# Six-axis painting robot arm

**Who and why**
- Coating shops that run and repair their own spray booths. They want steady film thickness and no person in the booth while it sprays.
- 200 robots a year.

**Work**
- 5 kg payload, counting gun, bracket and hoses. At 5 kg, its centre of mass lies up to 60 mm ahead of the tool flange and 40 mm off its axis.
- Reach 1256 mm, from the swing axis to the wrist centre.
- Parts hang 1.0 m from the swing axis, 0.3 to 1.3 m above the floor.
- Swing at least 300° in all. The gun tilts at least 130° either way from the forearm's line.
- Main axes at least 160°/s, wrist axes at least 320°/s.
- Repeatability ±0.2 mm.
- Four colours and a flushing solvent at 6 bar, changed by program. At most 40 ml of paint lost at each change.

**Place**
- Explosive solvent vapour and overspray; IEC 60079 applies. Surfaces are wiped with solvent.
- Foot within a 620 mm square.
- Arm with its paint equipment, without the floor stand, at most 130 kg, for the booth hoist.

**Must fit**
- Eight M16 floor anchors, at the corners and mid-sides of a 480 mm square.
- Tool flange ISO 9409-1-31.5-4-M5.
- Three-phase 200 V, 1.5 kW, from a cabinet outside the booth.
- Clean compressed air, 0.3 to 0.45 MPa.

**Upkeep**
- Any motor can be changed with the other links left in place.
- The cable set can be changed without parting a joint.
- Backup batteries can be changed without losing the axis positions.
- If the swing overruns at full speed, the damage stays in a part that the shop's fitter can replace.

The designer's answer:

**What the arm has to hold**

The worst static case is the whole arm stretched out level. I estimate the links with their drives at 10 kg for the lower arm, 15 kg for the elbow, 5 kg for the forearm and 1.5 kg for the wrist, with 4 kg of valves and hoses at the elbow. About the shoulder that gives 10·0.26 + 15·0.52 + 5·0.85 + 1.5·1.06 + 4·0.52 + 5·1.21 = 24 kg m, or 240 N m. At the elbow, forearm, wrist and payload give 5·0.33 + 1.5·0.54 + 5·0.69 = 6 kg m, or 58 N m. The roll drive and the valves stand above the elbow's axis; in the worst pose I allow another 10 N m for them at both joints. At the bend axis, the payload's centre lies √(146.5² + 40²) = 152 mm out, so 7.5 N m, and the wrist itself adds about 0.4.

**Keeping sparks from the vapour**

Flameproof motors would be heavy, and most of them ride on the arm. I put ordinary servos inside sealed links and keep those links under air pressure. Air enters at the back through G1/8, runs in four 3 mm tubes to the three large motors and the forearm's far end, and sweeps back through the castings to a G1/4 outlet. The outlet is the wider, so most of the pressure is lost in the thin tubes. I expect 0.02 to 0.04 MPa in the housings, below the 0.05 MPa that the lip seals stand. Covers sit on fluororubber gaskets. Fluororubber swells in ketones and esters, so resistance to wiping isn't shown: the buyer must name the solvents, and for those two the gaskets and outer seals need another rubber.

**Layout and drives**

The shoulder lies 200 mm forward of the swing axis and the lower arm is 520 mm long. The forearm's axis runs 130 mm above the elbow's, with 520 mm to the wrist: 200 + 520 + √(130² + 520²) = 1256 mm. A 510 mm pedestal brings the shoulder to 820 mm, near the middle of the work.

A counterbalance would relieve the shoulder, but a 1 kW motor through 141 to 1 gives 355 N m rated against 250, so I leave it out. The elbow has 400 W through 121 to 1, giving 122 N m against 68.

The harness needs a way past the first four joints. At the swing I keep the axis free. A 550 W motor stands 60 mm behind it and drives a hollow cycloidal reducer through 20 and 60 teeth, and the wires rise through a 36 mm steel liner. Doing the same at shoulder and elbow would add a gear stage and a wider housing to each. There the motor sits on the axis, and a hollow cast cable arm leads the wires round the outside of the hub and in along the axis, so that they twist instead of bending. The price is width on the robot's right side.

The lower arm is therefore held from one side, by the reducers' own output bearings. Its beam is set off to the right, so the elbow housing swings past it with a few millimetres to spare. At the hatch the beam is a 102 by 71 mm box with walls of at least 7 mm, cut open over 58 mm of its outer side. Even the shoulder's peak of 1000 N m gives only about 1000 N m / 53 cm³ = 19 MPa, so stiffness and casting set the walls.

**The wrist**

Motors at the wrist would hang 0.6 kg each at full reach. I lay two 50 W motors across the forearm, 165 and 240 mm behind the bend axis. Each is 84 mm long in a forearm 116 mm wide. One belt drives the bend reducer in one cheek of the fork. The other drives a shaft through the hollow trunnion in the opposite cheek, then a mitre pair and the twist reducer. The bend reducer is rated 8.3 N m against 7.9. Twist needs 49 N × 0.04 m = 2 N m of its 3.7. Roll sees at most the same 7.9 N m, against 16.

**Paint close to the gun**

With the valves outside the booth, over 4 m more of 4 mm bore hose would be flushed each time, another 51 ml. So five valves sit on a stainless manifold above the elbow. From there 1.93 m of hose holds 24 ml and the gallery 9 ml, 33 ml in all. The supply hoses come up in one conduit on three clamps. Its free loop between turret and elbow is 1450 mm long, to cover the whole travel.

**Overrun of the swing**

At full reach the swing's inertia is about 30 kg m², so at 185°/s it carries ½·30·3.23² = 156 J. A soft steel pin under the turret meets a lug in the base at 171°. It is 20 mm thick where it bends, and yields at about 12 kN. Bending 13 mm at the contact absorbs the energy if the drive is off. A motor still pushing with its peak of 445 N m takes 3.7 of the 12 kN, which makes it 19 mm. The blow, 12 kN × 0.119 m = 1.4 kN m, also goes through the pin's aluminium socket and the reducers' bearings. A polyurethane sleeve takes slow touches.

**How the pieces are made**

At 200 a year, permanent dies for large housings don't pay, and milling them from solid would waste most of the block. Turret, arms, elbow, forearm and domed covers are sand castings in A356, with 1.2° of draft on most drawn walls and milling mainly where something seats. The base is cast iron: it doesn't move, so its mass loads no drive. The pedestal is laser-cut steel plate, welded, with its top ground flat afterwards. Spur gears, trunnion and shaft are turned 42CrMo4 with ground seats. Brackets and most flat covers are laser-cut, gaskets knife-cut; the forearm's covers are milled. Motors, reducers, bearings, seals, valves and gun are bought.

Each link centres on its reducer's output by a pilot and is clocked by a diamond pin. The pin is pressed into the link on the bench, so no press loads the reducer's bearing.

**Putting it together and getting back in**

Assembly runs upward: pedestal, base with swing reducer, turret, lower arm, elbow, roll drive, forearm, wrist. The harness is plugged to its bracket on the bench, drawn in from the rear and clipped through the open covers; it comes out the same way. Spare sockets on the battery board take the new cells before the old ones are pulled.

With its cover off, the swing motor lifts out with its pinion, 33 mm across, through a 50 mm pilot hole. The shoulder and elbow motors bring their sun gears with them, once the arm is slung. The roll motor's pinion is 44 mm across and can't pass its 30 mm pilot hole, so it stays in the gear case. Its end screw and 12 mm washer come out to the front through a plugged M14 hole, 12.5 mm wide inside the thread, and the motor is drawn out to the rear. A rod through the same hole holds the pinion in line for the new shaft. The wrist motors come out sideways.

**Check against the brief**

- Payload: met statically at every axis but the bend, to be tested in motion. At the bend it isn't shown: 7.9 of 8.3 N m, partly estimated, leaves 0.4 for the drag of the hoses. That drag must be measured, and a stronger reducer and motor fitted if it is more. Each drive's peak torque exceeds its reducer's rating, at the shoulder 1000 against 412 N m, so the suppliers must confirm the short-term ratings.
- Reach: met, 1256 mm. Work height: 1.0 m out, the wrist centre has geometric reach from about 0.15 to 1.5 m; whether the gun can face every part squarely is to be tested.
- Swing: met, 340°. Tilt: met, 140°. Beyond 143° the gun bracket would touch the fork at some twist angles, so the controller stops the bend 3° short of that.
- Speed: 185°/s on the main axes and 360 to 500°/s at the wrist. The fastest motor turns 410/6 × 70 = 4780 rpm of its 6000. Met by gearing; to be tested under load.
- Repeatability: to be tested. Play in the swing's spur gears alone is 0.16 mm / 45 mm / 35.6, or 0.13 mm at the flange.
- Colours: met, with five valves for four colours and the solvent; tightness at 6 bar is to be tested.
- Paint loss: met, 33 ml and the little that the gun itself holds.
- Mass: estimated 110 kg plus 8 kg of paint equipment, 118 of 130 kg; too close to call before the weighing.
- Foot, anchors and flange: met; the foot is 560 mm square.
- Supply: to be tested. The motors' ratings add up to 2150 W, so 1.5 kW depends on the painting program. The pressure in the housings must be measured at both 0.3 and 0.45 MPa of supply.
- Explosion protection: to be certified. The backup cells stay live without air, each with its own fuse. A fuse doesn't stop a spark, so each cell has a 100 Ω resistor potted in with it. A short circuit then draws 3.6 V / 100 Ω = 36 mA from a cell, and the six encoders' 0.6 mA costs 0.06 V. The encoders' maker must still confirm that drop, and that the circuit with the encoders' own capacitors is intrinsically safe.
- Motor change: met. The roll motor, 40 by 54 mm over its sockets, leaves through the 136 by 74 mm opening behind it, without its pinion.
- Cable set: meant to be met, to be tried on the first robot. Batteries: met.
- Overrun: not shown. The pin is meant to be the part that gives; its 19 mm of bend, its socket and the bearings must be worked out before release, then tested. Renewing it means lifting the turret.

Two more hazards remain. Only the swing has a hard stop; elsewhere the controller keeps the links apart. A control fault could swing the arm beyond its range onto a fitter, so shoulder and elbow need hard stops too; the blow on their castings has to be worked out. With the elbow fully up, the conduit bends to about 90 mm, tight for a long life. A hose that cracks there leaks solvent at 6 bar, so the loop must be lengthened until the bend suits the hose maker's limit for constant flexing, and tried for snagging.

Neither the hard stops nor the longer loop is in the model that follows. It can't be released before both are in.

design.py (build123d, millimetres) builds the pieces and their assembly, and ends with product, the parts list, where each made piece names the folder of its shop programs. Its other words: bodies: what moves as one, the first standing still; joins: how the copies of a body hold; joints: a tree, each at 0 in the pose drawn; couples: gears, screws, belts and cables; order: each copy with the way it comes from, and how far; show: about six seconds of the product at work; stands: false if it is held, hung or bolted down; mounted: what a wall, door or bench holds; yearly: how many are made in a year; spec: the ratings, loads, sizes and flows of such a product; drives: what moves each axis; tools: tool points with their payload; harnesses: wires and cables with their ends, holds and runs, cut to length. Part 1 of 5:

FILE: design.py
"""Six-axis painting robot, 5 kg payload, 1256 mm reach, with purged housings, on a welded pedestal."""
import math
from collections import namedtuple
from functools import cache

from build123d import *


# ---------------------------------------------------------------- axes and pose
PEDESTAL_H = 510
SHOULDER = (200, 310)  # forward of the swing axis, above the mounting face
ARM_L = 520
ELBOW = (0, ARM_L)
ROLL_Z = 130  # roll axis above the elbow axis
ROLL = (0, ROLL_Z)
FOREARM_L = 520
WRIST = (FOREARM_L, 0)
FLANGE_X = 86.5
POSE = {"swing": 28.5, "shoulder": 30, "elbow": -6, "roll": 85, "bend": 19, "twist": 0}
# The elbow's limits count from the lower arm; with the shoulder's they let the forearm reach 205 deg up and 205 deg down from the horizontal.
# The controller keeps all limits, and keeps the links off each other; the booth's door switch keeps people out. Only the swing has a hard stop
LIMITS = {"swing": (-170, 170), "shoulder": (-65, 120), "elbow": (-140, 85), "roll": (-190, 190), "bend": (-140, 140), "twist": (-360, 360)}

DRAFT = 1.2
SLOPE = math.tan(math.radians(DRAFT))
GASKET_SHEET, GASKET = 1.5, 1.2  # 60 Shore A, as cut and as squeezed by the screws
LEAD_IN, GROOVE_W = 0.5, 2
EDGE_BREAK = 0.4  # on the cut edges that a hand meets
CENTRE = (0, 0)

# ISO metric screws: pitch, clearance hole, head diameter, key
Metric = namedtuple("Metric", "pitch clear head key")
METRIC = {3: Metric(0.5, 3.4, 5.5, 2.5), 4: Metric(0.7, 4.5, 7, 3), 5: Metric(0.8, 5.5, 8.5, 4), 6: Metric(1, 6.6, 10, 5),
          8: Metric(1.25, 9, 13, 6), 10: Metric(1.5, 11, 16, 8), 16: Metric(2, 18, 24, 14)}
G_EIGHTH = {"m": 9.73, "pitch": 0.907}  # G1/8
G_QUARTER = {"m": 13.16, "pitch": 1.337}  # G1/4
DOWEL_L = {3: 8, 4: 16, 5: 12, 10: 24}  # ISO 2338 m6, by diameter
GREASE_WAY = 6

# ---------------------------------------------------------------- sketches and features
# A place on a face is given by the two coordinates that lie in it: (y, z) across X, (x, z) across Y, (x, y) across Z.
WAYS = {"+X": (1, 0, 0), "-X": (-1, 0, 0), "+Y": (0, 1, 0), "-Y": (0, -1, 0), "+Z": (0, 0, 1), "-Z": (0, 0, -1)}
UP = (Align.CENTER, Align.CENTER, Align.MIN)
Holes = namedtuple("Holes", "kind way level points d depth pitch drill_depth cord frame point_angle", defaults=(0, 0, 0, Location(), 140))


def point(way, level, at=CENTRE):
    return {"X": (level, *at), "Y": (at[0], level, at[1]), "Z": (*at, level)}[way[-1]]


def seat(way, level, at=CENTRE):
    """A place on a face, with z along the way that the face looks."""
    return Plane(point(way, level, at), x_dir=(0, 1, 0) if way[1] == "X" else (1, 0, 0), z_dir=WAYS[way]).location


def seats(holes, above=0):
    return [holes.frame * seat(holes.way, holes.level, at) * Pos(0, 0, above) for at in holes.points]


def across(way, level):
    return {"X": Plane.YZ.offset(level), "Y": Plane.XZ.offset(-level), "Z": Plane.XY.offset(level)}[way[-1]]


def polar(r, angle, at=CENTRE):
    return at[0] + r * math.cos(math.radians(angle)), at[1] + r * math.sin(math.radians(angle))


def ring_of(pcd, count, start=0, at=CENTRE):
    return [polar(pcd / 2, start + 360 * k / count, at) for k in range(count)]


def grid(first, second):
    return [(a, b) for a in first for b in second]


def outline(corners):
    """A polygon; a third number rounds that corner."""
    turn = sum(a[0] * b[1] - b[0] * a[1] for a, b in zip(corners, [*corners[1:], corners[0]]))
    with BuildSketch() as sketch:
        Polygon(*[c[:2] for c in (corners if turn > 0 else corners[::-1])], align=None)
        for c in corners:
            if len(c) > 2:
                fillet(sketch.vertices().sort_by_distance((c[0], c[1], 0))[0], c[2])
    return sketch.sketch


def oblong(a0, a1, b0, b1, r=0):
    return outline([(a, b, r) if r else (a, b) for a, b in ((a0, b0), (a1, b0), (a1, b1), (a0, b1))])


def disc(d, at=CENTRE):
    with BuildSketch() as sketch:
        with Locations(at):
            Circle(d / 2)
    return sketch.sketch


def link(a, ra, b, rb):
    """Two circles and their tangents."""
    along = math.degrees(math.atan2(b[1] - a[1], b[0] - a[0]))
    side = math.degrees(math.acos((ra - rb) / math.dist(a, b)))
    with BuildSketch() as sketch:
        with BuildLine():
            ThreePointArc(polar(ra, along + side, a), polar(ra, along + 180, a), polar(ra, along - side, a))
            Line(polar(ra, along - side, a), polar(rb, along - side, b))
            ThreePointArc(polar(rb, along - side, b), polar(rb, along, b), polar(rb, along + side, b))
            Line(polar(rb, along + side, b), polar(ra, along + side, a))
        make_face()
    return sketch.sketch


def dee(r, flat, corner):
    """A circle with a flat toward +x."""
    with BuildSketch() as sketch:
        Circle(r)
        with Locations((flat + r, 0)):
            Rectangle(2 * r, 2 * r, mode=Mode.SUBTRACT)
        fillet(sketch.vertices().group_by(Axis.X)[-1], corner)
    return sketch.sketch


def hexagon(flats):
    return outline(ring_of(flats / math.cos(math.pi / 6), 6))


def prism(axis, start, end, sketch, draft=0, edge=0):
    """A sketch extruded along an axis, with draft, and with its far edge rounded."""
    way = Vector(WAYS[("+" if end > start else "-") + axis])
    face = (across(axis, start) * sketch).face()
    with BuildPart() as body:
        extrude(face, amount=abs(end - start), dir=way)
        if draft:
            sides = [f for f in body.faces() if abs(f.normal_at().dot(way)) < 0.5]
            add(body.part.solid().draft(sides, Plane(point(axis, start), z_dir=way), draft), mode=Mode.REPLACE)
        if edge:
            fillet(body.faces().sort_by(Axis((0, 0, 0), way))[-1].outer_wire().edges(), edge)
    return body.part


def parted(axis, low, parting, high, sketch, edges=(0, 0)):
    """A sketch extruded to both sides of a mould's parting."""
    with BuildPart() as body:
        add(prism(axis, parting, low, sketch, DRAFT, edges[0]))
        add(prism(axis, parting, high, sketch, DRAFT, edges[1]))
    return body.part


def turned(profile, axis="Z", at=CENTRE):
    """A profile of (radius, level, corner radius) revolved about an axis."""
    along, out = Vector(WAYS["+" + axis]), Vector((0, 0, -1) if axis != "Z" else (1, 0, 0))
    with BuildPart() as body:
        revolve((Plane(point(axis, 0, at), x_dir=out, z_dir=out.cross(along)) * outline(profile)).face(), Axis(point(axis, 0, at), along))
    return body.part


def stepped(steps, bore=0, edge=0):
    """The profile of a round piece: steps of (diameter, from, to), with its two outer end edges chamfered."""
    side = [(d / 2, z) for d, *ends in steps for z in ends]
    (r0, z0), (r1, z1) = side[0], side[-1]
    if edge:
        side = [(r0 - edge, z0), (r0, z0 + edge), *side[1:-1], (r1, z1 - edge), (r1 - edge, z1)]
    return [(bore / 2, z0), *side, (bore / 2, z1)]


def blend(builder, body, radius):
    """Adds a body, with a cast fillet along the inside corners where it meets what is there."""
    before = builder.part
    add(body)
    corners = [e for e in builder.edges(Select.NEW) if all(shape.shell().distance_to(e @ 0.5) < 0.01 for shape in (before, body))]
    fillet(corners, radius)


def tapped(way, level, points, m, depth, through=False, pitch=0):
    pitch = pitch or METRIC[m].pitch
    return Holes("tap", way, level, points, m, depth, pitch, 0 if through else depth + math.ceil(3 * pitch))


def drilled(way, level, points, d, depth):
    return Holes("drill", way, level, points, d, depth)


def passage(way, level, points, d, depth):
    """A blind drilling that ends in the drill's point."""
    return Holes("blind", way, level, points, d, depth)


def reamed(way, level, points, d, depth, through=False):
    return Holes("ream", way, level, points, d, depth, 0.2 if d < 13 else 0.5, 0 if through else depth + 1)


def dowel_seats(way, level, points, d):
    """Half of each dowel is pressed into these."""
    return reamed(way, level, points, d - 0.03, DOWEL_L[d] / 2)


def dowel_holes(way, level, points, d, through=0):
    """The other half slides into these."""
    return reamed(way, level, points, d, through or DOWEL_L[d] / 2 + 1, bool(through))


def zero_hole(way, level, at):
    """One on each side of a joint: a gauge with two pins enters both only at the axis's zero."""
    return reamed(way, level, [at], 3, 5)._replace(drill_depth=5)


def grease_port(way, level, at, depth):
    """The thread for a plug M10x1, and the drilling that goes on from it."""
    return [tapped(way, level, [at], 10, 10, pitch=1), passage(way, level, [at], GREASE_WAY, depth)._replace(point_angle=118)]


def sunk(way, level, points, d, depth):
    """Counterbores and spot faces."""
    return Holes("sink", way, level, points, d, depth)


def recess(way, level, at, d, depth):
    return Holes("recess", way, level, [at], d, depth)


def bored(way, level, at, d, depth, cord=0):
    """An H7 seat with a lead-in, which may hold an O-ring of that cord."""
    return Holes("bore", way, level, [at], d, depth, cord=cord)


def lead_in(bore):
    """With pilot and flange it makes a three-cornered groove that squeezes its O-ring by 18%."""
    return 1.4 * bore.cord or LEAD_IN


def grooved(way, level, at, d):
    """A face groove for an O-ring of that bore and a cord of 1.5."""
    return Holes("groove", way, level, [at], d, 1.15, cord=1.5)


def tap_drill(holes):
    return round(holes.d - holes.pitch + 0.001, 1)


def machine(*features):
    """Cuts holes, threads and seats into the part that is being built."""
    cutters = []
    for h in features:
        r, tip = h.d / 2, math.tan(math.radians(90 - h.point_angle / 2))
        side = [(r, 0), (r, -h.depth), (0, -h.depth - (r * tip if h.kind == "blind" else 0))]
        if h.kind == "bore":
            side[:1] = [(r + lead_in(h), 0), (r, -lead_in(h))]
        if h.drill_depth:
            core = tap_drill(h) / 2
            side[2:] = [(core, -h.depth), (core, -h.drill_depth), (0, -h.drill_depth - core * tip)]
        cutter = turned(stepped([(h.d + 2 * GROOVE_W, -h.depth, 0)], h.d) if h.kind == "groove" else [(0, 0), *dict.fromkeys(side)])
        cutters += [place * cutter for place in seats(h)]
    if cutters:
        add(cutters, mode=Mode.SUBTRACT)


def clearance(holes, thick, at=CENTRE):
    """The holes of a cover that lies on z = 0, for the screws of these threads."""
    return drilled("+Z", thick, [(a - at[0], b - at[1]) for a, b in holes.points], METRIC[holes.d].clear, thick)


def flat_piece(shape, thick, *features, window=None):
    with BuildPart() as plate:
        extrude(shape, amount=thick, dir=(0, 0, 1))
        if window:
            extrude(window, amount=thick, dir=(0, 0, 1), mode=Mode.SUBTRACT)
        machine(*features)
    return plate.part


# ---------------------------------------------------------------- drive units
# Reducers: the flange seats on z = 0; the body reaches "below" under it, and the output face lies "above" over it.
Reducer = namedtuple("Reducer", "ratio od thick pcd count m body below above out out_pcd out_count out_m hole dowel dowel_x")
SWING_REDUCER = Reducer(36.57, 182, 16, 166, 12, 8, 148, 22, 40, 120, 84, 8, 8, 60.6, 5, 50)
SHOULDER_REDUCER = Reducer(141, 160, 16, 144, 12, 8, 126, 22, 44, 104, 72, 8, 10, 32.6, 5, 45)
ELBOW_REDUCER = Reducer(121, 134, 14, 121, 12, 6, 106, 20, 40, 92, 68, 6, 8, 28.6, 5, 38)
ROLL_REDUCER = Reducer(50, 84, 7, 74, 12, 3, 64, 28.5, 20, 54, 40, 12, 3, 24.6, 3, 23)
BEND_REDUCER = Reducer(50, 62, 5, 55, 6, 3, 48, 0, 27, 38, 22, 8, 3, 12.6, 3, -16)
TWIST_REDUCER = Reducer(50, 56, 6, 49, 6, 3, 40, 28, 16, 32, 13, 6, 3, 12.6, 3, -13)
# AC servo motors with brake and absolute encoder: the flange seats on z = 0, the shaft points to -z.
Motor = namedtuple("Motor", "watts side stator brake encoder flange pilot pcd m shaft shaft_l collar key")
SWING_MOTOR = Motor(550, 60, 86, 30, 24, 7, 50, 70, 5, 14, 30, 8, 5)
SHOULDER_MOTOR = Motor(1000, 80, 99, 34, 24, 8, 70, 90, 6, 16, 40, 8, 5)
ELBOW_MOTOR = Motor(400, 60, 76, 30, 24, 7, 50, 70, 5, 14, 45, 8, 5)
ROLL_MOTOR = Motor(100, 40, 58, 26, 20, 4, 30, 46, 4, 8, 25, 7, 2)
WRIST_MOTOR = Motor(50, 40, 42, 24, 18, 4, 30, 46, 4, 8, 14, 5, 2)


def flange_points(unit, at=CENTRE):
    return ring_of(unit.pcd, unit.count, 180 / unit.count if unit.count > 6 else 0, at)


def output_points(unit, at=CENTRE):
    return ring_of(unit.out_pcd, unit.out_count, 180 / unit.out_count, at)


def output_dowel(unit, way, level, at=CENTRE):
    """The seat of the pin that clocks a link on its reducer's output. It is pressed in on the bench, so that no press loads the reducer's bearing."""
    return dowel_seats(way, level, [(at[0] + unit.dowel_x, at[1])], unit.dowel)


def motor_points(motor, at=CENTRE):
    return ring_of(motor.pcd, 4, 45, at)


# ---------------------------------------------------------------- base
BASE_FOOT, BASE_FOOT_T, BASE_BOLT = 150, 20, 130
DRUM_R, DRUM_H, WELL_R, DECK_Z, DECK_UNDER = 145, 147, 131, 98, 78
BOX_REAR, BOX_STEP, BOX_HALF, BOX_LOW, BOX_TOP = -334, -220, 114, 140, 168
BASE_WALL, BOX_FLOOR = 9, 14
BOX_PAD_X, BOX_PAD_Y, BOX_PAD_Z = -300, -116, (58, 98)
BELLY_D, BELLY_OPEN, BELLY_Z = 240, 200, 10
LID = (-331, -224, -110, 110)
LID_OPEN = (-313, -242, -92, 92)
ENTRY = (-108, 108, 8, 157)
ENTRY_OPEN = (-88, 88, 24, 140)
BASE_BOLTS = drilled("-Z", 0, grid((-BASE_BOLT, BASE_BOLT), (-BASE_BOLT, BASE_BOLT)), 18, BASE_FOOT_T)
BASE_SPOTS = sunk("+Z", BASE_FOOT_T + 3, BASE_BOLTS.points, 31, 5)
BELLY_TAPS = tapped("-Z", BELLY_Z, ring_of(222, 8, 22.5), 5, 10)
LID_TAPS = tapped("+Z", BOX_TOP, grid((-322, -233), (-100, -34, 34, 100)), 5, 10)
ENTRY_TAPS = tapped("-X", BOX_REAR, [*grid((-98, 98), (16, 82, 146)), (0, 16), (0, 149)], 5, 10)
BOX_PAD_TAPS = tapped("-Y", BOX_PAD_Y, grid([BOX_PAD_X], BOX_PAD_Z), 5, 6)
EARTH_TAP = tapped("+Z", BASE_FOOT_T, [(-78, -139)], 5, 11)
SWING_TAPS = tapped("+Z", DECK_Z, flange_points(SWING_REDUCER), 8, DECK_Z - DECK_UNDER, True)
SWING_BORE = bored("+Z", DECK_Z, CENTRE, SWING_REDUCER.body + 0.1, DECK_Z - DECK_UNDER, 2)
BRACKET_TAPS = tapped("+Z", BOX_FLOOR, grid([-247], (-50, 50)), 5, 7.5)
BOX_EARTH_TAP = tapped("+Z", BOX_FLOOR, [(-298, 44)], 5, 8)
BASE_DOWELS = dowel_holes("-Z", 0, grid([90], (-136, 136)), 10)
BASE_ZERO = zero_hole("+X", DRUM_R - 2, (0, DRUM_H - 12))
STOP_LUG_Z = 120
BASE_CUTS = [recess("-Z", 0, CENTRE, BELLY_D + 2, BELLY_Z), BASE_BOLTS, BASE_DOWELS, BELLY_TAPS, BASE_SPOTS, EARTH_TAP,
             SWING_BORE, SWING_TAPS, LID_TAPS, ENTRY_TAPS, BOX_PAD_TAPS, BRACKET_TAPS, BOX_EARTH_TAP]


def base_skin(stock=0):
    with BuildPart() as skin:
        add(prism("Z", 0, BOX_LOW, oblong(BOX_REAR - 30, 0, -BOX_HALF, BOX_HALF), DRAFT, 9))
        blend(skin, prism("Z", 0, DRUM_H, disc(2 * DRUM_R), DRAFT, 3), 3.5)
        blend(skin, prism("Z", 0, BASE_FOOT_T, oblong(-BASE_FOOT, BASE_FOOT, -BASE_FOOT, BASE_FOOT, 20), DRAFT, 2), 2.5)
        add(prism("Z", 0, BOX_TOP + stock, oblong(BOX_REAR - 30, BOX_STEP, -BOX_HALF, BOX_HALF, 12), DRAFT))
        split(bisect_by=across("X", BOX_REAR - stock))
        add(prism("Z", DECK_Z - 3, DRUM_H + 1, disc(2 * WELL_R), -2), mode=Mode.SUBTRACT)
        add(prism("Z", DECK_Z - 4, DECK_Z + stock, disc(SWING_REDUCER.od + 6), 10))
        add(prism("Z", DECK_Z - 4, STOP_LUG_Z, oblong(-WELL_R - 6, -102, -8, 8, 3), DRAFT))  # stop lug
    return skin.part


def base_pad():
    return prism("Y", -BOX_HALF + 5, BOX_PAD_Y, link((BOX_PAD_X, BOX_PAD_Z[0]), 9, (BOX_PAD_X, BOX_PAD_Z[1]), 9))


def base_room(stock=0):
    half = BOX_HALF - BASE_WALL
    with BuildPart() as room:
        add(prism("Z", BOX_FLOOR, BOX_LOW - BASE_WALL, oblong(BOX_REAR + 17, -60, -half, half, 8), DRAFT, 5))
        add(prism("Z", BOX_FLOOR, BOX_TOP - 16, oblong(BOX_REAR + 17, BOX_STEP - BASE_WALL, -half, half, 8), DRAFT, 4))
        add(prism("Z", DECK_UNDER, DRUM_H, disc(2 * DRUM_R - 6)), mode=Mode.SUBTRACT)
        add(prism("Z", 0, 26, disc(2 * WELL_R)), mode=Mode.SUBTRACT)
        add(turned([(0, -stock), (BELLY_OPEN / 2, -stock), (BELLY_OPEN / 2, 26), (WELL_R + 3, 26, 6), (WELL_R + 3, DECK_UNDER, 6),
                    (SWING_REDUCER.body / 2 - 4, DECK_UNDER), (SWING_REDUCER.body / 2 - 4, DECK_Z + stock), (0, DECK_Z + stock)]))
        add(prism("Z", BOX_TOP - 30, BOX_TOP + stock, oblong(*LID_OPEN, 10)))
        add(prism("X", BOX_REAR + 25, BOX_REAR - stock, oblong(*ENTRY_OPEN, 10)))
    return room.part


def make_base():
    with BuildPart() as base:
        add(base_skin())
        add(base_pad())
        add(base_room(), mode=Mode.SUBTRACT)
        machine(*BASE_CUTS, BASE_ZERO)
    return base.part


# ---------------------------------------------------------------- turret
TURRET_Z, TURRET_TOP, SKIRT_R, TURRET_R, TURRET_PILOT = 150, 295, 170, 128, 180
CASE_PILOT = TURRET_PILOT - 0.12
DOME_FLAT, DOME_RIM = 84, 16
HOUSING_R, HOUSING_FACE, HOUSING_END = 109, -15, 166
SHOULDER_SEAT, SHOULDER_MOTOR_Y = 10, 48
HUB_SIDE = -122  # outer face of both hubs of the lower arm
DUCT_Y = HUB_SIDE - 2  # where the two cable arms seat
TURRET_DUCT = (95, 236)
LUG_Y, LUG_HALF, LUG_Z, LUG_BOLT_X = 180, 32, (196, 285), 23
EYE_Y, EYE_Z = 146, 422
# Grease goes in on the housing's face, reaches the shoulder's sun gear by a plugged cross drilling, and comes back from the reducer's rim by another.
Gallery = namedtuple("Gallery", "r angle face y end_r")
GREASE_INLET = Gallery(97, 109, HOUSING_FACE, 39, 33)
GREASE_OUTLET = Gallery(98, 135, HOUSING_FACE - 8, 34, 58)
DUCT_BOLTS, DUCT_DOWELS = 58, 56
TURRET_TAPS = tapped("-Z", TURRET_Z, ring_of(198, 8, 22.5), 8, 18, True)
STOP_SOCKET = bored("-Z", TURRET_Z, (119, 0), 20, 28)
TURRET_DOWEL = dowel_seats("-Z", TURRET_Z, [(-99, 0)], 5)
TURRET_BORE = bored("-Z", TURRET_Z, CENTRE, TURRET_PILOT, 18, 2)
SHOULDER_BORE = bored("-Y", SHOULDER_SEAT, SHOULDER, SHOULDER_REDUCER.body, 25, 2)
DOME_TAPS = tapped("+Z", TURRET_TOP, [(75, -55), (75, 55), *[polar(118, a) for a in (85, 148, 212, 275)]], 5, 10)
SHOULDER_TAPS = tapped("-Y", SHOULDER_SEAT, ring_of(SHOULDER_REDUCER.pcd, SHOULDER_REDUCER.count, 0, SHOULDER), 8, 17)._replace(drill_depth=34)
SHOULDER_MOTOR_TAPS = tapped("+Y", SHOULDER_MOTOR_Y, motor_points(SHOULDER_MOTOR, SHOULDER), 6, 13, True)
SHOULDER_CAP_TAPS = tapped("+Y", HOUSING_END, ring_of(190, 6, 0, SHOULDER), 5, 10)
TURRET_DUCT_TAPS = tapped("-Y", DUCT_Y, ring_of(DUCT_BOLTS, 4, 80, TURRET_DUCT), 6, 14)
TURRET_DUCT_DOWELS = dowel_seats("-Y", DUCT_Y, ring_of(DUCT_DOWELS, 2, 35, TURRET_DUCT), 5)
LUG_TAPS = [tapped(way, y, grid((-LUG_BOLT_X, LUG_BOLT_X), (214, 254)), 8, 13) for way, y in (("-Y", -LUG_Y), ("+Y", LUG_Y))]
LUG_SPARE_TAPS = [tapped(t.way, t.level, grid((-LUG_BOLT_X, LUG_BOLT_X), [180]), 6, 9) for t in LUG_TAPS]
EYE_TAP = tapped("+Z", EYE_Z, [(SHOULDER[0], EYE_Y)], 8, 15)
GREASE_PORTS = [cut for g in (GREASE_INLET, GREASE_OUTLET) for cut in (
    *grease_port("-Y", g.face, polar(g.r, g.angle, SHOULDER), g.y - g.face + 1),
    *[h._replace(frame=Pos(point("Y", 0, SHOULDER)) * Rot(0, -g.angle, 0)) for h in grease_port("+X", HOUSING_R, (g.y, 0), HOUSING_R - g.end_r)])]
TURRET_ZEROS = [zero_hole("+X", SKIRT_R, (0, TURRET_Z + 5)), zero_hole("+X", SHOULDER[0] + HOUSING_R, (HOUSING_FACE + 7, SHOULDER[1]))]
TURRET_CUTS = [TURRET_BORE, TURRET_TAPS, TURRET_DOWEL, STOP_SOCKET, DOME_TAPS, EYE_TAP,
               recess("-Y", HOUSING_FACE, SHOULDER, SHOULDER_REDUCER.od + 2, SHOULDER_SEAT - HOUSING_FACE), SHOULDER_BORE,
               bored("-Y", SHOULDER_SEAT + 25, SHOULDER, SHOULDER_MOTOR.pilot, 13), SHOULDER_TAPS, SHOULDER_MOTOR_TAPS._replace(way="-Y", level=SHOULDER_SEAT + 25),
               SHOULDER_CAP_TAPS, TURRET_DUCT_TAPS, TURRET_DUCT_DOWELS, *LUG_TAPS, *LUG_SPARE_TAPS]


def dome_outline(inset=0):
    return dee(TURRET_R - 2 - inset, DOME_FLAT - inset, 28 - inset)


def shoulder_housing():
    with BuildPart() as housing:
        add(turned([(0, HOUSING_FACE), (HOUSING_R + HOUSING_FACE * SLOPE, HOUSING_FACE, 2), (HOUSING_R, 0), (HOUSING_R - 3.5, 152, 30), (SHOULDER_CAP_D / 2, HOUSING_END), (0, HOUSING_END)], "Y", SHOULDER))
        blend(housing, parted("Y", HOUSING_FACE + 3, 0, 100, link(SHOULDER, HOUSING_R - 5, (112, 215), 45), (5, 16)), 8)
    return housing.part


def turret_skin(stock=0):
    with BuildPart() as skin:
        add(turned([(0, TURRET_Z - stock), (SKIRT_R, TURRET_Z - stock), (SKIRT_R, 194, 24), (TURRET_R + 1, 203, 14), (TURRET_R, TURRET_TOP - 4, 1.5), (0, TURRET_TOP - 4)]))
        for side in (-1, 1):
            blend(skin, prism("Y", side * 100, side * (LUG_Y - 3), oblong(-LUG_HALF - 2, LUG_HALF + 2, LUG_Z[0] - 32, LUG_Z[1], 9), DRAFT), 4)
            for x in (-LUG_BOLT_X, LUG_BOLT_X):
                add(prism("Y", side * (LUG_Y - 4), side * (LUG_Y + stock), link((x, 180), 8, (x, 256), 8), 3))
        add(prism("Y", HOUSING_FACE, -140, disc(176, SHOULDER), -2), mode=Mode.SUBTRACT)  # room for the hub of the lower arm
        add(prism("Y", DUCT_Y + 2, -SKIRT_R, disc(106, TURRET_DUCT), -2), mode=Mode.SUBTRACT)  # and for the cable arm
        add(prism("Z", TURRET_TOP - 6, TURRET_TOP + stock, dome_outline()))
        add(shoulder_housing())
        add(prism("Y", 0, DUCT_Y - stock, disc(82, TURRET_DUCT), DRAFT))
        add(prism("Y", 0, GREASE_OUTLET.face, disc(21, polar(GREASE_OUTLET.r, GREASE_OUTLET.angle, SHOULDER)), DRAFT, 1.5))
    return skin.part


def turret_eye_boss(stock=0):
    return prism("Z", EYE_Z - 16, EYE_Z + stock, disc(30, (SHOULDER[0], EYE_Y)), 10)


def turret_room(stock=0):
    with BuildPart() as room:
        add(turned([(0, TURRET_Z - stock), (TURRET_PILOT / 2 - 3, TURRET_Z - stock), (TURRET_PILOT / 2 - 3, 168), (110, 168), (128, 171), (136, 159), (SKIRT_R - 8, 159, 4),
                    (SKIRT_R - 8, 187, 16), (TURRET_R - 7, 196, 16), (TURRET_R - 8, 268), (TURRET_R - 19, 278), (0, 278)]))
        add(prism("Y", -140, 140, disc(2 * HOUSING_R, SHOULDER)), mode=Mode.SUBTRACT)
        add(prism("Y", DUCT_Y + 10, -SKIRT_R, disc(124, TURRET_DUCT)), mode=Mode.SUBTRACT)
        add(prism("Z", 156, 186, disc(46, STOP_SOCKET.points[0]), 6, 4), mode=Mode.SUBTRACT)
        add(prism("Z", 220, TURRET_TOP + stock, dome_outline(DOME_RIM)))
        add(prism("Y", -20, DUCT_Y - stock, disc(44, TURRET_DUCT)))
        add(prism("Y", 10, -75, link((40, 236), 26, (TURRET_DUCT[0] - 3, TURRET_DUCT[1]), 28)))
        add(prism("Y", 54, 88, link((55, 240), 24, (135, 270), 24)))
        for side in (-1, 1):
            add(prism("Y", side * 100, side * (LUG_Y - 22), oblong(8 - LUG_HALF, LUG_HALF - 8, 176, LUG_Z[1] - 20, 6)))
        add(turned([(0, HOUSING_FACE), (78, HOUSING_FACE), (78, SHOULDER_SEAT - 3), (60, SHOULDER_SEAT - 3), (60, SHOULDER_SEAT + 22), (0, SHOULDER_SEAT + 22)], "Y", SHOULDER))
        add(turned([(0, SHOULDER_MOTOR_Y + stock), (60, SHOULDER_MOTOR_Y + stock), (60, SHOULDER_MOTOR_Y - 3), (69, 42, 4), (71, 31, 4), (84, 29, 3), (88, 22, 3), (HOUSING_R - 8, 22, 4),
                    (HOUSING_R - 11, 124), (88, 134), (88, HOUSING_END + stock), (0, HOUSING_END + stock)], "Y", SHOULDER))
        for g in (GREASE_INLET, GREASE_OUTLET):  # ribs for the grease ways
            add(prism("Y", SHOULDER_MOTOR_Y - 1, SHOULDER_SEAT + 8, link(polar(72, g.angle, SHOULDER), 10, polar(HOUSING_R, g.angle, SHOULDER), 10)), mode=Mode.SUBTRACT)
    return room.part


def make_turret():
    with BuildPart() as turret:
        add(turret_skin())
        add(turret_eye_boss())
        add(turret_room(), mode=Mode.SUBTRACT)
        machine(*TURRET_CUTS, *GREASE_PORTS, *TURRET_ZEROS)
    return turret.part


# ---------------------------------------------------------------- motor covers
COVER_T, COVER_SEAT, COVER_WALL = 8, 6, 5
DOME_AT, DOME_R, DOME_TOP_R, DOME_H = (-13, 0), 94, 69, 60
LOBE_AT, LOBE_R, LOBE_TOP_R, LOBE_H = (-56, 0), 66, 59, 48  # over the swing motor
SWING_DOME_CUTS = [clearance(DOME_TAPS, COVER_T), sunk("+Z", 40, DOME_TAPS.points, 11, 40 - COVER_SEAT)]
SHOULDER_CAP_D, SHOULDER_CAP_OPEN, SHOULDER_CAP_H = 204, 164, 46
SHOULDER_CAP_HOLES = clearance(SHOULDER_CAP_TAPS, COVER_T, SHOULDER)
SHOULDER_CAP_CUTS = [SHOULDER_CAP_HOLES, sunk("+Z", 20, SHOULDER_CAP_HOLES.points, 11, 20 - COVER_SEAT)]


def swing_dome_crown(wall=0):
    with BuildPart() as crown:
        for at, r, top_r, h, edge in ((DOME_AT, DOME_R, DOME_TOP_R, DOME_H, 18), (LOBE_AT, LOBE_R, LOBE_TOP_R, LOBE_H, 14)):
            add(turned([(0, 0), (r - wall, 0), (top_r - 0.8 * wall, h - wall, edge - wall), (0, h - wall)], at=at))
    return crown.part


def swing_dome_skin():
    with BuildPart() as skin:
        add(prism("Z", 0, COVER_T, dome_outline(), 3, 2))
        blend(skin, swing_dome_crown(), 3)
    return skin.part


def make_swing_dome():
    with BuildPart() as dome:
        add(swing_dome_skin())
        add(swing_dome_crown(COVER_WALL), mode=Mode.SUBTRACT)
        machine(*SWING_DOME_CUTS)
    return dome.part


def shoulder_cap_skin():
    r, bore = SHOULDER_CAP_D / 2, SHOULDER_CAP_OPEN / 2
    return turned([(0, 0), (r, 0), (r - 0.5, COVER_T, 2), (bore + 5, COVER_T, 3), (bore - 4, SHOULDER_CAP_H, 14), (0, SHOULDER_CAP_H)])


def shoulder_cap_room():
    bore, h = SHOULDER_CAP_OPEN / 2, SHOULDER_CAP_H - COVER_WALL
    return turned([(0, 0), (bore, 0), (bore - 8, h, 10), (0, h)])


def make_shoulder_cap():
    with BuildPart() as cap:
        add(shoulder_cap_skin())
        add(shoulder_cap_room(), mode=Mode.SUBTRACT)
        machine(*SHOULDER_CAP_CUTS)
    return cap.part


# ---------------------------------------------------------------- lower arm
ARM_SIDE, ARM_PARTING, ARM_WALL = -119, -86, 7
LOW_HUB_R, LOW_HUB_FACE, TOP_HUB_R, TOP_HUB_FACE = 85, HOUSING_FACE - 2, 82, 10
ELBOW_SEAT = TOP_HUB_FACE + 2
# height, rear edge, front edge, inner side
ARM_ROWS = [(30, -70, 76, -24), (80, -46, 81, -33), (135, -29, 80, -46), (195, -24, 78, -48), (255, -24, 77, -48), (315, -25, 76, -48), (375, -29, 73, -48), (430, -38, 66, -47), (485, -54, 58, -42)]
ARM_PADS = [((0, 142), (58, 142)), ((-4, 358), (54, 358))]
ARM_PAD_Y = HUB_SIDE
HATCH = (-19, 71, 187, 313)
HATCH_OPEN = (-3, 55, 201, 299)
LOW_WEB, TOP_WEB, WEB_T = SHOULDER_SEAT - SHOULDER_REDUCER.above, ELBOW_SEAT - ELBOW_REDUCER.above, 13
HUB_SEAL, HUB_THROAT = (80, 100, 10), 95
HATCH_TAPS = tapped("-Y", ARM_PAD_Y, grid((-11, 63), (195, 250, 305)), 4, 8.5)
ARM_PAD_TAPS = [tapped("-Y", ARM_PAD_Y, list(pad), 6, 9) for pad in ARM_PADS]
ARM_CLIP_TAPS = tapped("-Y", -64, [(38, 216), (38, 284)], 5, 9)
ARM_EARTH_TAP = ARM_CLIP_TAPS._replace(points=[(9, 262)])
LOW_HUB_HOLES = drilled("-Y", LOW_WEB - WEB_T + 1, output_points(SHOULDER_REDUCER), 11, WEB_T - 1)
TOP_HUB_HOLES = drilled("-Y", TOP_WEB - WEB_T + 1, output_points(ELBOW_REDUCER, ELBOW), 9, WEB_T - 1)
SHOULDER_DOWEL, ELBOW_DOWEL = output_dowel(SHOULDER_REDUCER, "+Y", LOW_WEB), output_dowel(ELBOW_REDUCER, "+Y", TOP_WEB, ELBOW)
ARM_CUTS = [recess("+Y", LOW_HUB_FACE, CENTRE, SHOULDER_REDUCER.body + 4, LOW_HUB_FACE - LOW_WEB - 3), bored("+Y", LOW_WEB + 3, CENTRE, SHOULDER_REDUCER.out, 3),
            recess("+Y", TOP_HUB_FACE, ELBOW, ELBOW_REDUCER.od + 4, TOP_HUB_FACE - TOP_WEB - 3), bored("+Y", TOP_WEB + 3, ELBOW, ELBOW_REDUCER.out, 3),
            *[bored("-Y", HUB_SIDE, at, HUB_SEAL[1], HUB_SEAL[2]) for at in (CENTRE, ELBOW)],
            *[sunk("-Y", h.level - 2, h.points, d, 2) for h, d in ((LOW_HUB_HOLES, 21), (TOP_HUB_HOLES, 15))], LOW_HUB_HOLES, TOP_HUB_HOLES,
            SHOULDER_DOWEL, ELBOW_DOWEL, HATCH_TAPS, *ARM_PAD_TAPS, ARM_CLIP_TAPS, ARM_EARTH_TAP]
ARM_ZEROS = [zero_hole("+X", LOW_HUB_R - 1, (LOW_HUB_FACE - 7, 0)), zero_hole("+X", TOP_HUB_R - 1, (TOP_HUB_FACE - 7, ARM_L))]


def arm_beam(wall=0):
    sections = []
    for z, rear, front, inner in ARM_ROWS:
        x0, x1, y0, y1, r = rear + wall, front - wall, ARM_SIDE + wall, inner - wall, 11 - wall * 0.8
        out, back = (ARM_PARTING - y0) * SLOPE * 1.2, (y1 - ARM_PARTING) * SLOPE * 1.2
        sections.append((across("Z", z) * outline([(x0, ARM_PARTING), (x0 + out, y0, r), (x1 - out, y0, r), (x1, ARM_PARTING), (x1 - back, y1, r), (x0 + back, y1, r)])).face())
    with BuildPart() as beam:
        loft(sections)
    return beam.part


def arm_skin(stock=0):
    with BuildPart() as skin:
        add(arm_beam())
        for at, r, face in ((CENTRE, LOW_HUB_R, LOW_HUB_FACE + stock), (ELBOW, TOP_HUB_R, TOP_HUB_FACE + stock)):
            hub = [(0, HUB_SIDE - stock), (68, HUB_SIDE - stock), (68.5, HUB_SIDE + 1.5), (r - 0.7, HUB_SIDE + 5, 9), (r, ARM_PARTING), (r - (face - ARM_PARTING) * SLOPE, face), (0, face)]
            blend(skin, turned(hub, "Y", at), 10)
        add(prism("Y", ARM_SIDE + 8, ARM_PAD_Y - stock, oblong(*HATCH, 7), DRAFT))
        for a, b in ARM_PADS:
            add(prism("Y", ARM_SIDE + 2, ARM_PAD_Y - stock, link(a, 11, b, 11), 8))
    return skin.part


def arm_room(stock=0):
    with BuildPart() as room:
        add(arm_beam(ARM_WALL))
        split(bisect_by=across("Y", LOW_WEB - WEB_T))  # the lower hub's web runs on into the beam's inner wall
        for at in sum(ARM_PADS, ()):  # a boss behind each thread of the pads
            add(prism("Y", ARM_SIDE, ARM_SIDE + 13, disc(16, at), 8), mode=Mode.SUBTRACT)
        add(prism("Y", ARM_SIDE, ARM_SIDE + 12, oblong(HATCH[0] - 10, HATCH[1] + 10, *HATCH[2:])), mode=Mode.SUBTRACT)
        for x, z in ARM_CLIP_TAPS.points:
            add(prism("Y", -50, ARM_CLIP_TAPS.level, link((x, z), 10, (x - 14, z), 10), 8), mode=Mode.SUBTRACT)
        add(prism("Y", -50, ARM_EARTH_TAP.level, disc(17, ARM_EARTH_TAP.points[0]), 8), mode=Mode.SUBTRACT)
        add(prism("Y", ARM_SIDE + 20, ARM_PAD_Y - stock, oblong(*HATCH_OPEN, 8)))
        for at, r, web in ((CENTRE, LOW_HUB_R - 9, LOW_WEB - WEB_T), (ELBOW, TOP_HUB_R - 9, TOP_WEB - WEB_T)):
            add(turned([(0, HUB_SIDE - stock), (HUB_THROAT / 2, HUB_SIDE - stock), (HUB_THROAT / 2, HUB_SIDE + 14), (HUB_SEAL[1] / 2 + 2, HUB_SIDE + 14),
                        (HUB_SEAL[1] / 2 + 7, HUB_SIDE + 11), (r, HUB_SIDE + 11, 6), (r, web, 6), (0, web)], "Y", at))
    return room.part


def make_lower_arm():
    with BuildPart() as arm:
        add(arm_skin())
        add(arm_room(), mode=Mode.SUBTRACT)
        machine(*ARM_CUTS, *ARM_ZEROS)
    return arm.part


# ---------------------------------------------------------------- elbow housing
RING_R, RING_END, ELBOW_DOME_L, ELBOW_DOME_R = 85, 58, 150, 83
ELBOW_DOME_PCD, ELBOW_DOME_TURN = 136, 160
HEAD = (-44, 120, 88, 190)  # y and z of the roll motor's housing
HEAD_REAR, HEAD_FRONT, HEAD_CORNER = -22, 62, 24
ELBOW_DUCT = (18, ROLL_Z + 2)
VALVE_PLATE_Z = HEAD[3] + 12
ROLL_MOTOR_AT = (54, ROLL_Z)
HEAD_POINTS = [(-32, 104), (-32, 174), (38, 183), (108, 174), (108, 104), (38, 95)]
ELBOW_TAPS = tapped("-Y", ELBOW_SEAT, flange_points(ELBOW_REDUCER), 6, 13)
ELBOW_MOTOR_TAPS = tapped("+Y", RING_END, motor_points(ELBOW_MOTOR), 5, 11)
ELBOW_DOME_TAPS = tapped("+Y", RING_END, ring_of(ELBOW_DOME_PCD, 4, 45 + ELBOW_DOME_TURN), 6, 13)
HEAD_REAR_TAPS = tapped("-X", HEAD_REAR, HEAD_POINTS, 5, 10)
HEAD_FRONT_TAPS = tapped("+X", HEAD_FRONT, [(-35.5, 96.5), (-30, 176), (38, 183), (108, 174), (108, 104), (48, 95)], 5, 12)
HEAD_DOWELS = dowel_seats("+X", HEAD_FRONT, [(8, 183.5), (82, 95.5)], 4)
ELBOW_DUCT_TAPS = tapped("-Y", DUCT_Y, ring_of(DUCT_BOLTS, 4, 37, ELBOW_DUCT), 6, 14)
ELBOW_DUCT_DOWELS = dowel_seats("-Y", DUCT_Y, ring_of(DUCT_DOWELS, 2, 82, ELBOW_DUCT), 5)
HEAD_CLIP_TAP = tapped("+Y", HEAD[1], [(-10, 120)], 5, 8)
ELBOW_PORTS = [*grease_port("+X", RING_R, (45, 0), RING_R - 23), *grease_port("-Z", -RING_R, (0, 34), RING_R - 48)]  # in at the sun gear, out at the rim
ELBOW_ZERO = zero_hole("+X", RING_R, (ELBOW_SEAT + 7, 0))
HEAD_TOP_TAPS = tapped("+Z", HEAD[3] - 3, grid((-6, 46), (5, 72)), 6, 10, True)
ELBOW_BORE = bored("-Y", ELBOW_SEAT, CENTRE, ELBOW_REDUCER.body, 23, 2)
ELBOW_CUTS = [ELBOW_BORE, bored("-Y", ELBOW_SEAT + 23, CENTRE, ELBOW_MOTOR.pilot, 23), ELBOW_TAPS, ELBOW_MOTOR_TAPS, ELBOW_DOME_TAPS,
              HEAD_REAR_TAPS, HEAD_FRONT_TAPS, HEAD_DOWELS, ELBOW_DUCT_TAPS, ELBOW_DUCT_DOWELS, sunk("+Z", HEAD[3] + 1, HEAD_TOP_TAPS.points, 17, 4), HEAD_TOP_TAPS]


def head_outline(inset=0):
    y0, y1, z0, z1 = HEAD
    return outline([(y0 + inset, z0 + inset, HEAD_CORNER / 2), (y1 - inset, z0 + inset, HEAD_CORNER), (y1 - inset, z1 - inset, HEAD_CORNER), (y0 + inset, z1 - inset, HEAD_CORNER)])


def head_opening():
    y0, y1, z0, z1 = HEAD
    return oblong(y0 + 14, y1 - 14, z0 + 15, z1 - 13, HEAD_CORNER - 2)


def elbow_skin(stock=0):
    y0, y1, z0, z1 = HEAD
    near, far = (ELBOW_SEAT - y0) * SLOPE, (y1 - ELBOW_SEAT) * SLOPE
    with BuildPart() as skin:
        add(prism("X", HEAD_REAR - stock, HEAD_FRONT + stock, outline([(y0, z0 - 1 + near, HEAD_CORNER / 2), (ELBOW_SEAT, z0 - 1), (y1, z0 - 1 + far, HEAD_CORNER),
                                                                        (y1, z1 + 1 - far, HEAD_CORNER), (ELBOW_SEAT, z1 + 1), (y0, z1 + 1 - near, HEAD_CORNER)])))
        add(prism("Y", ELBOW_SEAT, RING_END + stock, disc(2 * RING_R), DRAFT))
        add(prism("Y", ELBOW_SEAT, RING_END + stock, outline([(-48, 60), (70, 40), (HEAD_FRONT - 4, z0 + 6), (HEAD_REAR + 3, z0 + 6), (HEAD_REAR, 84), (-48, 84, 4)]), DRAFT))
        add(prism("Y", y0 + 20, DUCT_Y - stock, disc(79, ELBOW_DUCT), DRAFT))
    return skin.part


def elbow_room(stock=0):
    with BuildPart() as room:
        add(prism("X", HEAD_REAR - stock, HEAD_FRONT + stock, head_opening()))
        add(prism("X", HEAD_REAR + 25, HEAD_FRONT - 25, head_outline(8)))
        add(prism("Y", 0, DUCT_Y - stock, disc(44, ELBOW_DUCT)))
        add(prism("X", HEAD_REAR + 25, 33, outline([(34, 60), (41, 60), (41, 42), (RING_END + stock, 42), (RING_END + stock, 71), (51, 71), (51, 110), (34, 110)])))  # way to the elbow motor
    return room.part


def make_elbow_housing():
    with BuildPart() as housing:
        add(elbow_skin())
        add(elbow_room(), mode=Mode.SUBTRACT)
        machine(*ELBOW_CUTS, *ELBOW_PORTS, HEAD_CLIP_TAP, ELBOW_ZERO)
    return housing.part


ELBOW_DOME_SEAT = 68
ELBOW_DOME_HOLES = drilled("+Z", ELBOW_DOME_SEAT, ring_of(ELBOW_DOME_PCD, 4, 45), 6.6, ELBOW_DOME_SEAT)
ELBOW_DOME_PORT = tapped("+X", ELBOW_DOME_R - 2, [(0, 30)], 10, 10, True, 1)  # for the leak test
ELBOW_DOME_CUTS = [ELBOW_DOME_HOLES, sunk("+Z", ELBOW_DOME_L, ELBOW_DOME_HOLES.points, 12, ELBOW_DOME_L - ELBOW_DOME_SEAT), sunk("+X", ELBOW_DOME_R + 1, ELBOW_DOME_PORT.points, 20, 3), ELBOW_DOME_PORT]
ROLL_CAP_H = 42
ROLL_CAP_CUTS = [drilled("+Z", COVER_T, [(-y, z - ROLL_Z) for y, z in HEAD_POINTS], 5.5, COVER_T), sunk("+Z", 24, [(-y, z - ROLL_Z) for y, z in HEAD_POINTS], 10, 24 - COVER_SEAT)]


def elbow_dome_shape(wall=0):
    r, h = ELBOW_DOME_R - wall, ELBOW_DOME_L - wall
    return turned([(0, 0), (r + 1, 0), (r - 2, h - 42, 40), (r - 15, h, 17 - wall), (0, h)])


def elbow_dome_room():
    with BuildPart() as room:
        add(elbow_dome_shape(COVER_WALL))
        for x, y in ELBOW_DOME_HOLES.points:
            add(prism("Z", 0, ELBOW_DOME_L, link((x, y), 6.5, (1.2 * x, 1.2 * y), 5)), mode=Mode.SUBTRACT)
            add(prism("Z", ELBOW_DOME_SEAT - 6, ELBOW_DOME_L, disc(20, (x, y))), mode=Mode.SUBTRACT)
        add(prism("X", ELBOW_DOME_R, ELBOW_DOME_R - 12, disc(26, ELBOW_DOME_PORT.points[0]), 10), mode=Mode.SUBTRACT)
    return room.part


def make_elbow_dome():
    with BuildPart() as dome:
        add(elbow_dome_shape())
        add(elbow_dome_room(), mode=Mode.SUBTRACT)
        machine(*ELBOW_DOME_CUTS)
    return dome.part


def roll_cap_section(level, inset):
    """The hood over the roll motor's encoder: its roof falls toward the rear."""
    f = level / ROLL_CAP_H
    return oblong(-105 + 12 * f + inset, 28 - 26 * f - inset, -27 + 4 * f + inset, 46 - 19 * f - inset, 20 - 4 * f - inset)


def roll_cap_rim():
    y0, y1, z0, z1 = HEAD
    return oblong(-y1, -y0, z0 - ROLL_Z, z1 - ROLL_Z, HEAD_CORNER)


def roll_cap_hood(wall=0):
    with BuildPart() as hood:
        loft([(across("Z", z) * roll_cap_section(z, wall)).face() for z in (0, ROLL_CAP_H - wall)], ruled=True)
        fillet(hood.edges().group_by(Axis.Z)[-1], 8 - wall)
    return hood.part


def roll_cap_skin():
    with BuildPart() as skin:
        add(prism("Z", 0, COVER_T, roll_cap_rim(), 3, 2))
        blend(skin, roll_cap_hood(), 3)
    return skin.part


def make_roll_cap():
    with BuildPart() as cap:
        add(roll_cap_skin())
        add(roll_cap_hood(COVER_WALL), mode=Mode.SUBTRACT)
        machine(*ROLL_CAP_CUTS)
    return cap.part

# ---------------------------------------------------------------- cable arms: they lead the harness round the hubs of the lower arm
# Each is drawn about its joint's axis, seating on z = 0; a dowel and a diamond pin at its far end centre the seal's track on that axis.
Duct = namedtuple("Duct", "r far far_r depth bolts dowels hole pillar")
SHOULDER_DUCT_ARM = Duct(59, (TURRET_DUCT[0] - SHOULDER[0], TURRET_DUCT[1] - SHOULDER[1]), 49, 78,
                         *[[(x - SHOULDER[0], z - SHOULDER[1]) for x, z in h.points] for h in (TURRET_DUCT_TAPS, TURRET_DUCT_DOWELS)], 42, 40)
ELBOW_DUCT_ARM = Duct(58, ELBOW_DUCT, 49, 50, ELBOW_DUCT_TAPS.points, ELBOW_DUCT_DOWELS.points, 42, 30)
STAY_TAPS = tapped("+Z", 26, [polar(72, angle) for angle in (192, 222)], 6, 13)  # for the stay of the middle conduit clamp
DUCT_PAD = (-37, -28, 116, 146)
DUCT_PAD_TAP = tapped("-X", DUCT_PAD[0], [(sum(DUCT_PAD[2:]) / 2, 37)], 6, 10)
DUCT_FLOOR, DUCT_RIM, DUCT_SPIGOT, DUCT_BORE, DUCT_COVER_H, DUCT_FOOT_R = 10, 12, 13, 64, 23, 66
TRACK_BORE = 74
DUCT_PILOT = TRACK_BORE - 0.1


def duct_outline(duct, inset=0):
    return link(CENTRE, duct.r - inset, duct.far, duct.far_r - inset)


def duct_angle(duct):
    return math.degrees(math.atan2(duct.far[1], duct.far[0]))


def duct_clip_tap(duct):
    return tapped("+Z", duct.pillar, [polar(13, duct_angle(duct) - 90, polar(72, duct_angle(duct)))], 5, 9)


def duct_groove(duct):
    return grooved("-Z", 0, duct.far, 67)


def duct_taps(duct):
    along = duct_angle(duct)
    middle, inset = (duct.far[0] * 0.42, duct.far[1] * 0.42), DUCT_RIM / 2
    r = duct.r + (duct.far_r - duct.r) * 0.42 - inset
    points = [polar(duct.r - inset, along + a) for a in (135, 225)] + [polar(r, along + a, middle) for a in (-85, 85)] + [polar(duct.far_r - inset, along + a, duct.far) for a in (-50, 50)]
    return tapped("+Z", duct.depth, points, 4, 10)


def duct_cuts(duct):
    return [recess("-Z", -DUCT_SPIGOT, CENTRE, DUCT_BORE, DUCT_SPIGOT + DUCT_FLOOR), recess("-Z", 0, duct.far, duct.hole, DUCT_FLOOR), drilled("-Z", 0, duct.bolts, 6.6, DUCT_FLOOR),
            sunk("+Z", duct.depth, duct.bolts, 11, duct.depth - DUCT_FLOOR + 2), duct_taps(duct), duct_groove(duct), dowel_holes("-Z", 0, duct.dowels, 5, DUCT_FLOOR)]


def duct_body(duct, stock=0):
    with BuildPart() as body:
        add(prism("Z", 0, duct.depth + stock, duct_outline(duct, -duct.depth * SLOPE), DRAFT))
        blend(body, turned([(0, 0), (DUCT_FOOT_R, 0), (DUCT_FOOT_R - 0.5, 5, 4), (duct.r - 3, 34), (0, 34)]), 8)
        add(prism("Z", duct.depth + stock, DUCT_FLOOR, duct_outline(duct, DUCT_RIM), 1.5, 3), mode=Mode.SUBTRACT)
        add(prism("Z", duct.pillar, DUCT_FLOOR, disc(12, duct_clip_tap(duct).points[0]), -3))  # pillar for the harness clip
    return body.part


def make_cable_arm(duct):
    r = DUCT_PILOT / 2
    with BuildPart() as arm:
        add(duct_body(duct))
        add(turned([(0, 0), (r, 0), (r, 1 - DUCT_SPIGOT), (r - 1, -DUCT_SPIGOT), (0, -DUCT_SPIGOT)]))  # it carries the track of the hub's seal
        machine(*duct_cuts(duct), duct_clip_tap(duct))
    return arm.part


def duct_cover_cuts(duct):
    return [clearance(duct_taps(duct), COVER_T), sunk("+Z", 16, duct_taps(duct).points, 9, 16 - COVER_SEAT)]


def duct_cover_skin(duct):
    with BuildPart() as skin:
        add(prism("Z", 0, COVER_T, duct_outline(duct), 2, 2))
        blend(skin, prism("Z", COVER_T - 1, DUCT_COVER_H, duct_outline(duct, DUCT_RIM), 10, 8), 3)
    return skin.part


def duct_cover_room(duct):
    return prism("Z", 0, DUCT_COVER_H - COVER_WALL, duct_outline(duct, DUCT_RIM + 4), 10, 4)


def make_cable_cover(duct):
    with BuildPart() as cover:
        add(duct_cover_skin(duct))
        add(duct_cover_room(duct), mode=Mode.SUBTRACT)
        machine(*duct_cover_cuts(duct))
    return cover.part


def make_shoulder_cable_arm():
    return make_cable_arm(SHOULDER_DUCT_ARM)


def elbow_duct_bosses(stock=0):
    x0, x1, y0, y1 = DUCT_PAD
    return [*[prism("Z", 0, STAY_TAPS.level + stock, link((x, y), 9, (0.8 * x, 0.8 * y), 9), 2) for x, y in STAY_TAPS.points],
            prism("X", x0 - stock, x1, outline([(y0 - 1, 0), (y1 + 1, 0), (y1, 47, 5), (y0, 47, 5)]))]


def make_elbow_cable_arm():
    with BuildPart() as arm:
        add(make_cable_arm(ELBOW_DUCT_ARM))
        add(elbow_duct_bosses())
        machine(STAY_TAPS, DUCT_PAD_TAP)
    return arm.part


def make_shoulder_cable_cover():
    return make_cable_cover(SHOULDER_DUCT_ARM)


def make_elbow_cable_cover():
    return make_cable_cover(ELBOW_DUCT_ARM)


# ---------------------------------------------------------------- forearm and wrist
ROLL_SEAT = 124
ROLL_FACE = ROLL_SEAT + ROLL_REDUCER.above
NECK_X, NECK_R = ROLL_FACE + 8, 48
FORE_X, FORE_SIDE, FORE_R, FORK_X, FORK_GAP = 196, 58, 38, 412, 36
FORE_NOSE = (FOREARM_L + 8, 0)  # centre of the round ends of the fork
POCKET_Y, POCKET_HALF, FORE_COVER_T = 43, 28, 7
BELT_PITCH, BELT_W, SMALL_TEETH, LARGE_TEETH = 3, 6, 20, 28
BEND_BELT_TEETH, TWIST_BELT_TEETH = 134, 180


def belt_centres(belt, first, second):
    rest, step = (belt - (first + second) / 2) * BELT_PITCH, (second - first) * BELT_PITCH / math.pi
    return (rest + math.sqrt(rest ** 2 - 2 * step ** 2)) / 4


BEND_MOTOR_X = FOREARM_L - belt_centres(BEND_BELT_TEETH, SMALL_TEETH, LARGE_TEETH)
TWIST_MOTOR_X = FOREARM_L - belt_centres(TWIST_BELT_TEETH, SMALL_TEETH, SMALL_TEETH)
PLATE_SLOTS = grid((-33, 33), (-20, 20))
WRIST_BEARING, WRIST_SEAL = (45, 58, 7), (45, 55, 4)
NECK_PILOT, NECK_END = 56, FORE_X + 9
FORE_POST_TAP = tapped("-Y", -POCKET_Y, [(226, 11)], 5, POCKET_Y - FORK_GAP, True)
VENT_TAP = tapped("+Y", POCKET_Y, [(395.5, -10)], depth=POCKET_Y - FORK_GAP, through=True, **G_EIGHTH)  # the purge air enters here
# The four screws of the neck, and their driver, go straight in through plugged holes in the bottom of the fork
NECK_HOLES = drilled("-X", NECK_X, grid((-24, 24), (-24, 24)), 6.6, NECK_END - NECK_X)
NECK_ACCESS = tapped("+X", FORK_X + 2, NECK_HOLES.points, 14, 10, True, 1.5)
NECK_DOWEL = dowel_holes("-X", NECK_X, [(38, 0)], 5)
FORE_ZERO = zero_hole("-Z", -FORE_R, (FOREARM_L, (FORK_GAP + POCKET_Y) / 2))
BEND_BORE = bored("+Y", POCKET_Y, WRIST, BEND_REDUCER.body, POCKET_Y - FORK_GAP, 1)
FORE_COVER_POINTS = [*grid([216 + 71 * k for k in range(5)], (-33, 33)), *[polar(33, angle, FORE_NOSE) for angle in (-62, 0, 62)]]
FORE_COVER_TAPS = [tapped(way, y, FORE_COVER_POINTS, 3, 8) for way, y in (("-Y", -FORE_SIDE), ("+Y", FORE_SIDE))]
BEND_TAPS = tapped("+Y", POCKET_Y, flange_points(BEND_REDUCER, WRIST), 3, POCKET_Y - FORK_GAP, True)
BEND_PLATE_TAPS = tapped("+Y", POCKET_Y, [(BEND_MOTOR_X + x, z) for x, z in PLATE_SLOTS], 4, POCKET_Y - FORK_GAP, True)
TWIST_PLATE_TAPS = tapped("-Y", -POCKET_Y, [(TWIST_MOTOR_X + x, z) for x, z in PLATE_SLOTS], 4, POCKET_Y - FORK_GAP, True)
FORE_WINDOWS = {1: [(212, 308), (BEND_MOTOR_X - 28, BEND_MOTOR_X + 28)], -1: [(TWIST_MOTOR_X - 28, TWIST_MOTOR_X + 28), (324, 398)]}
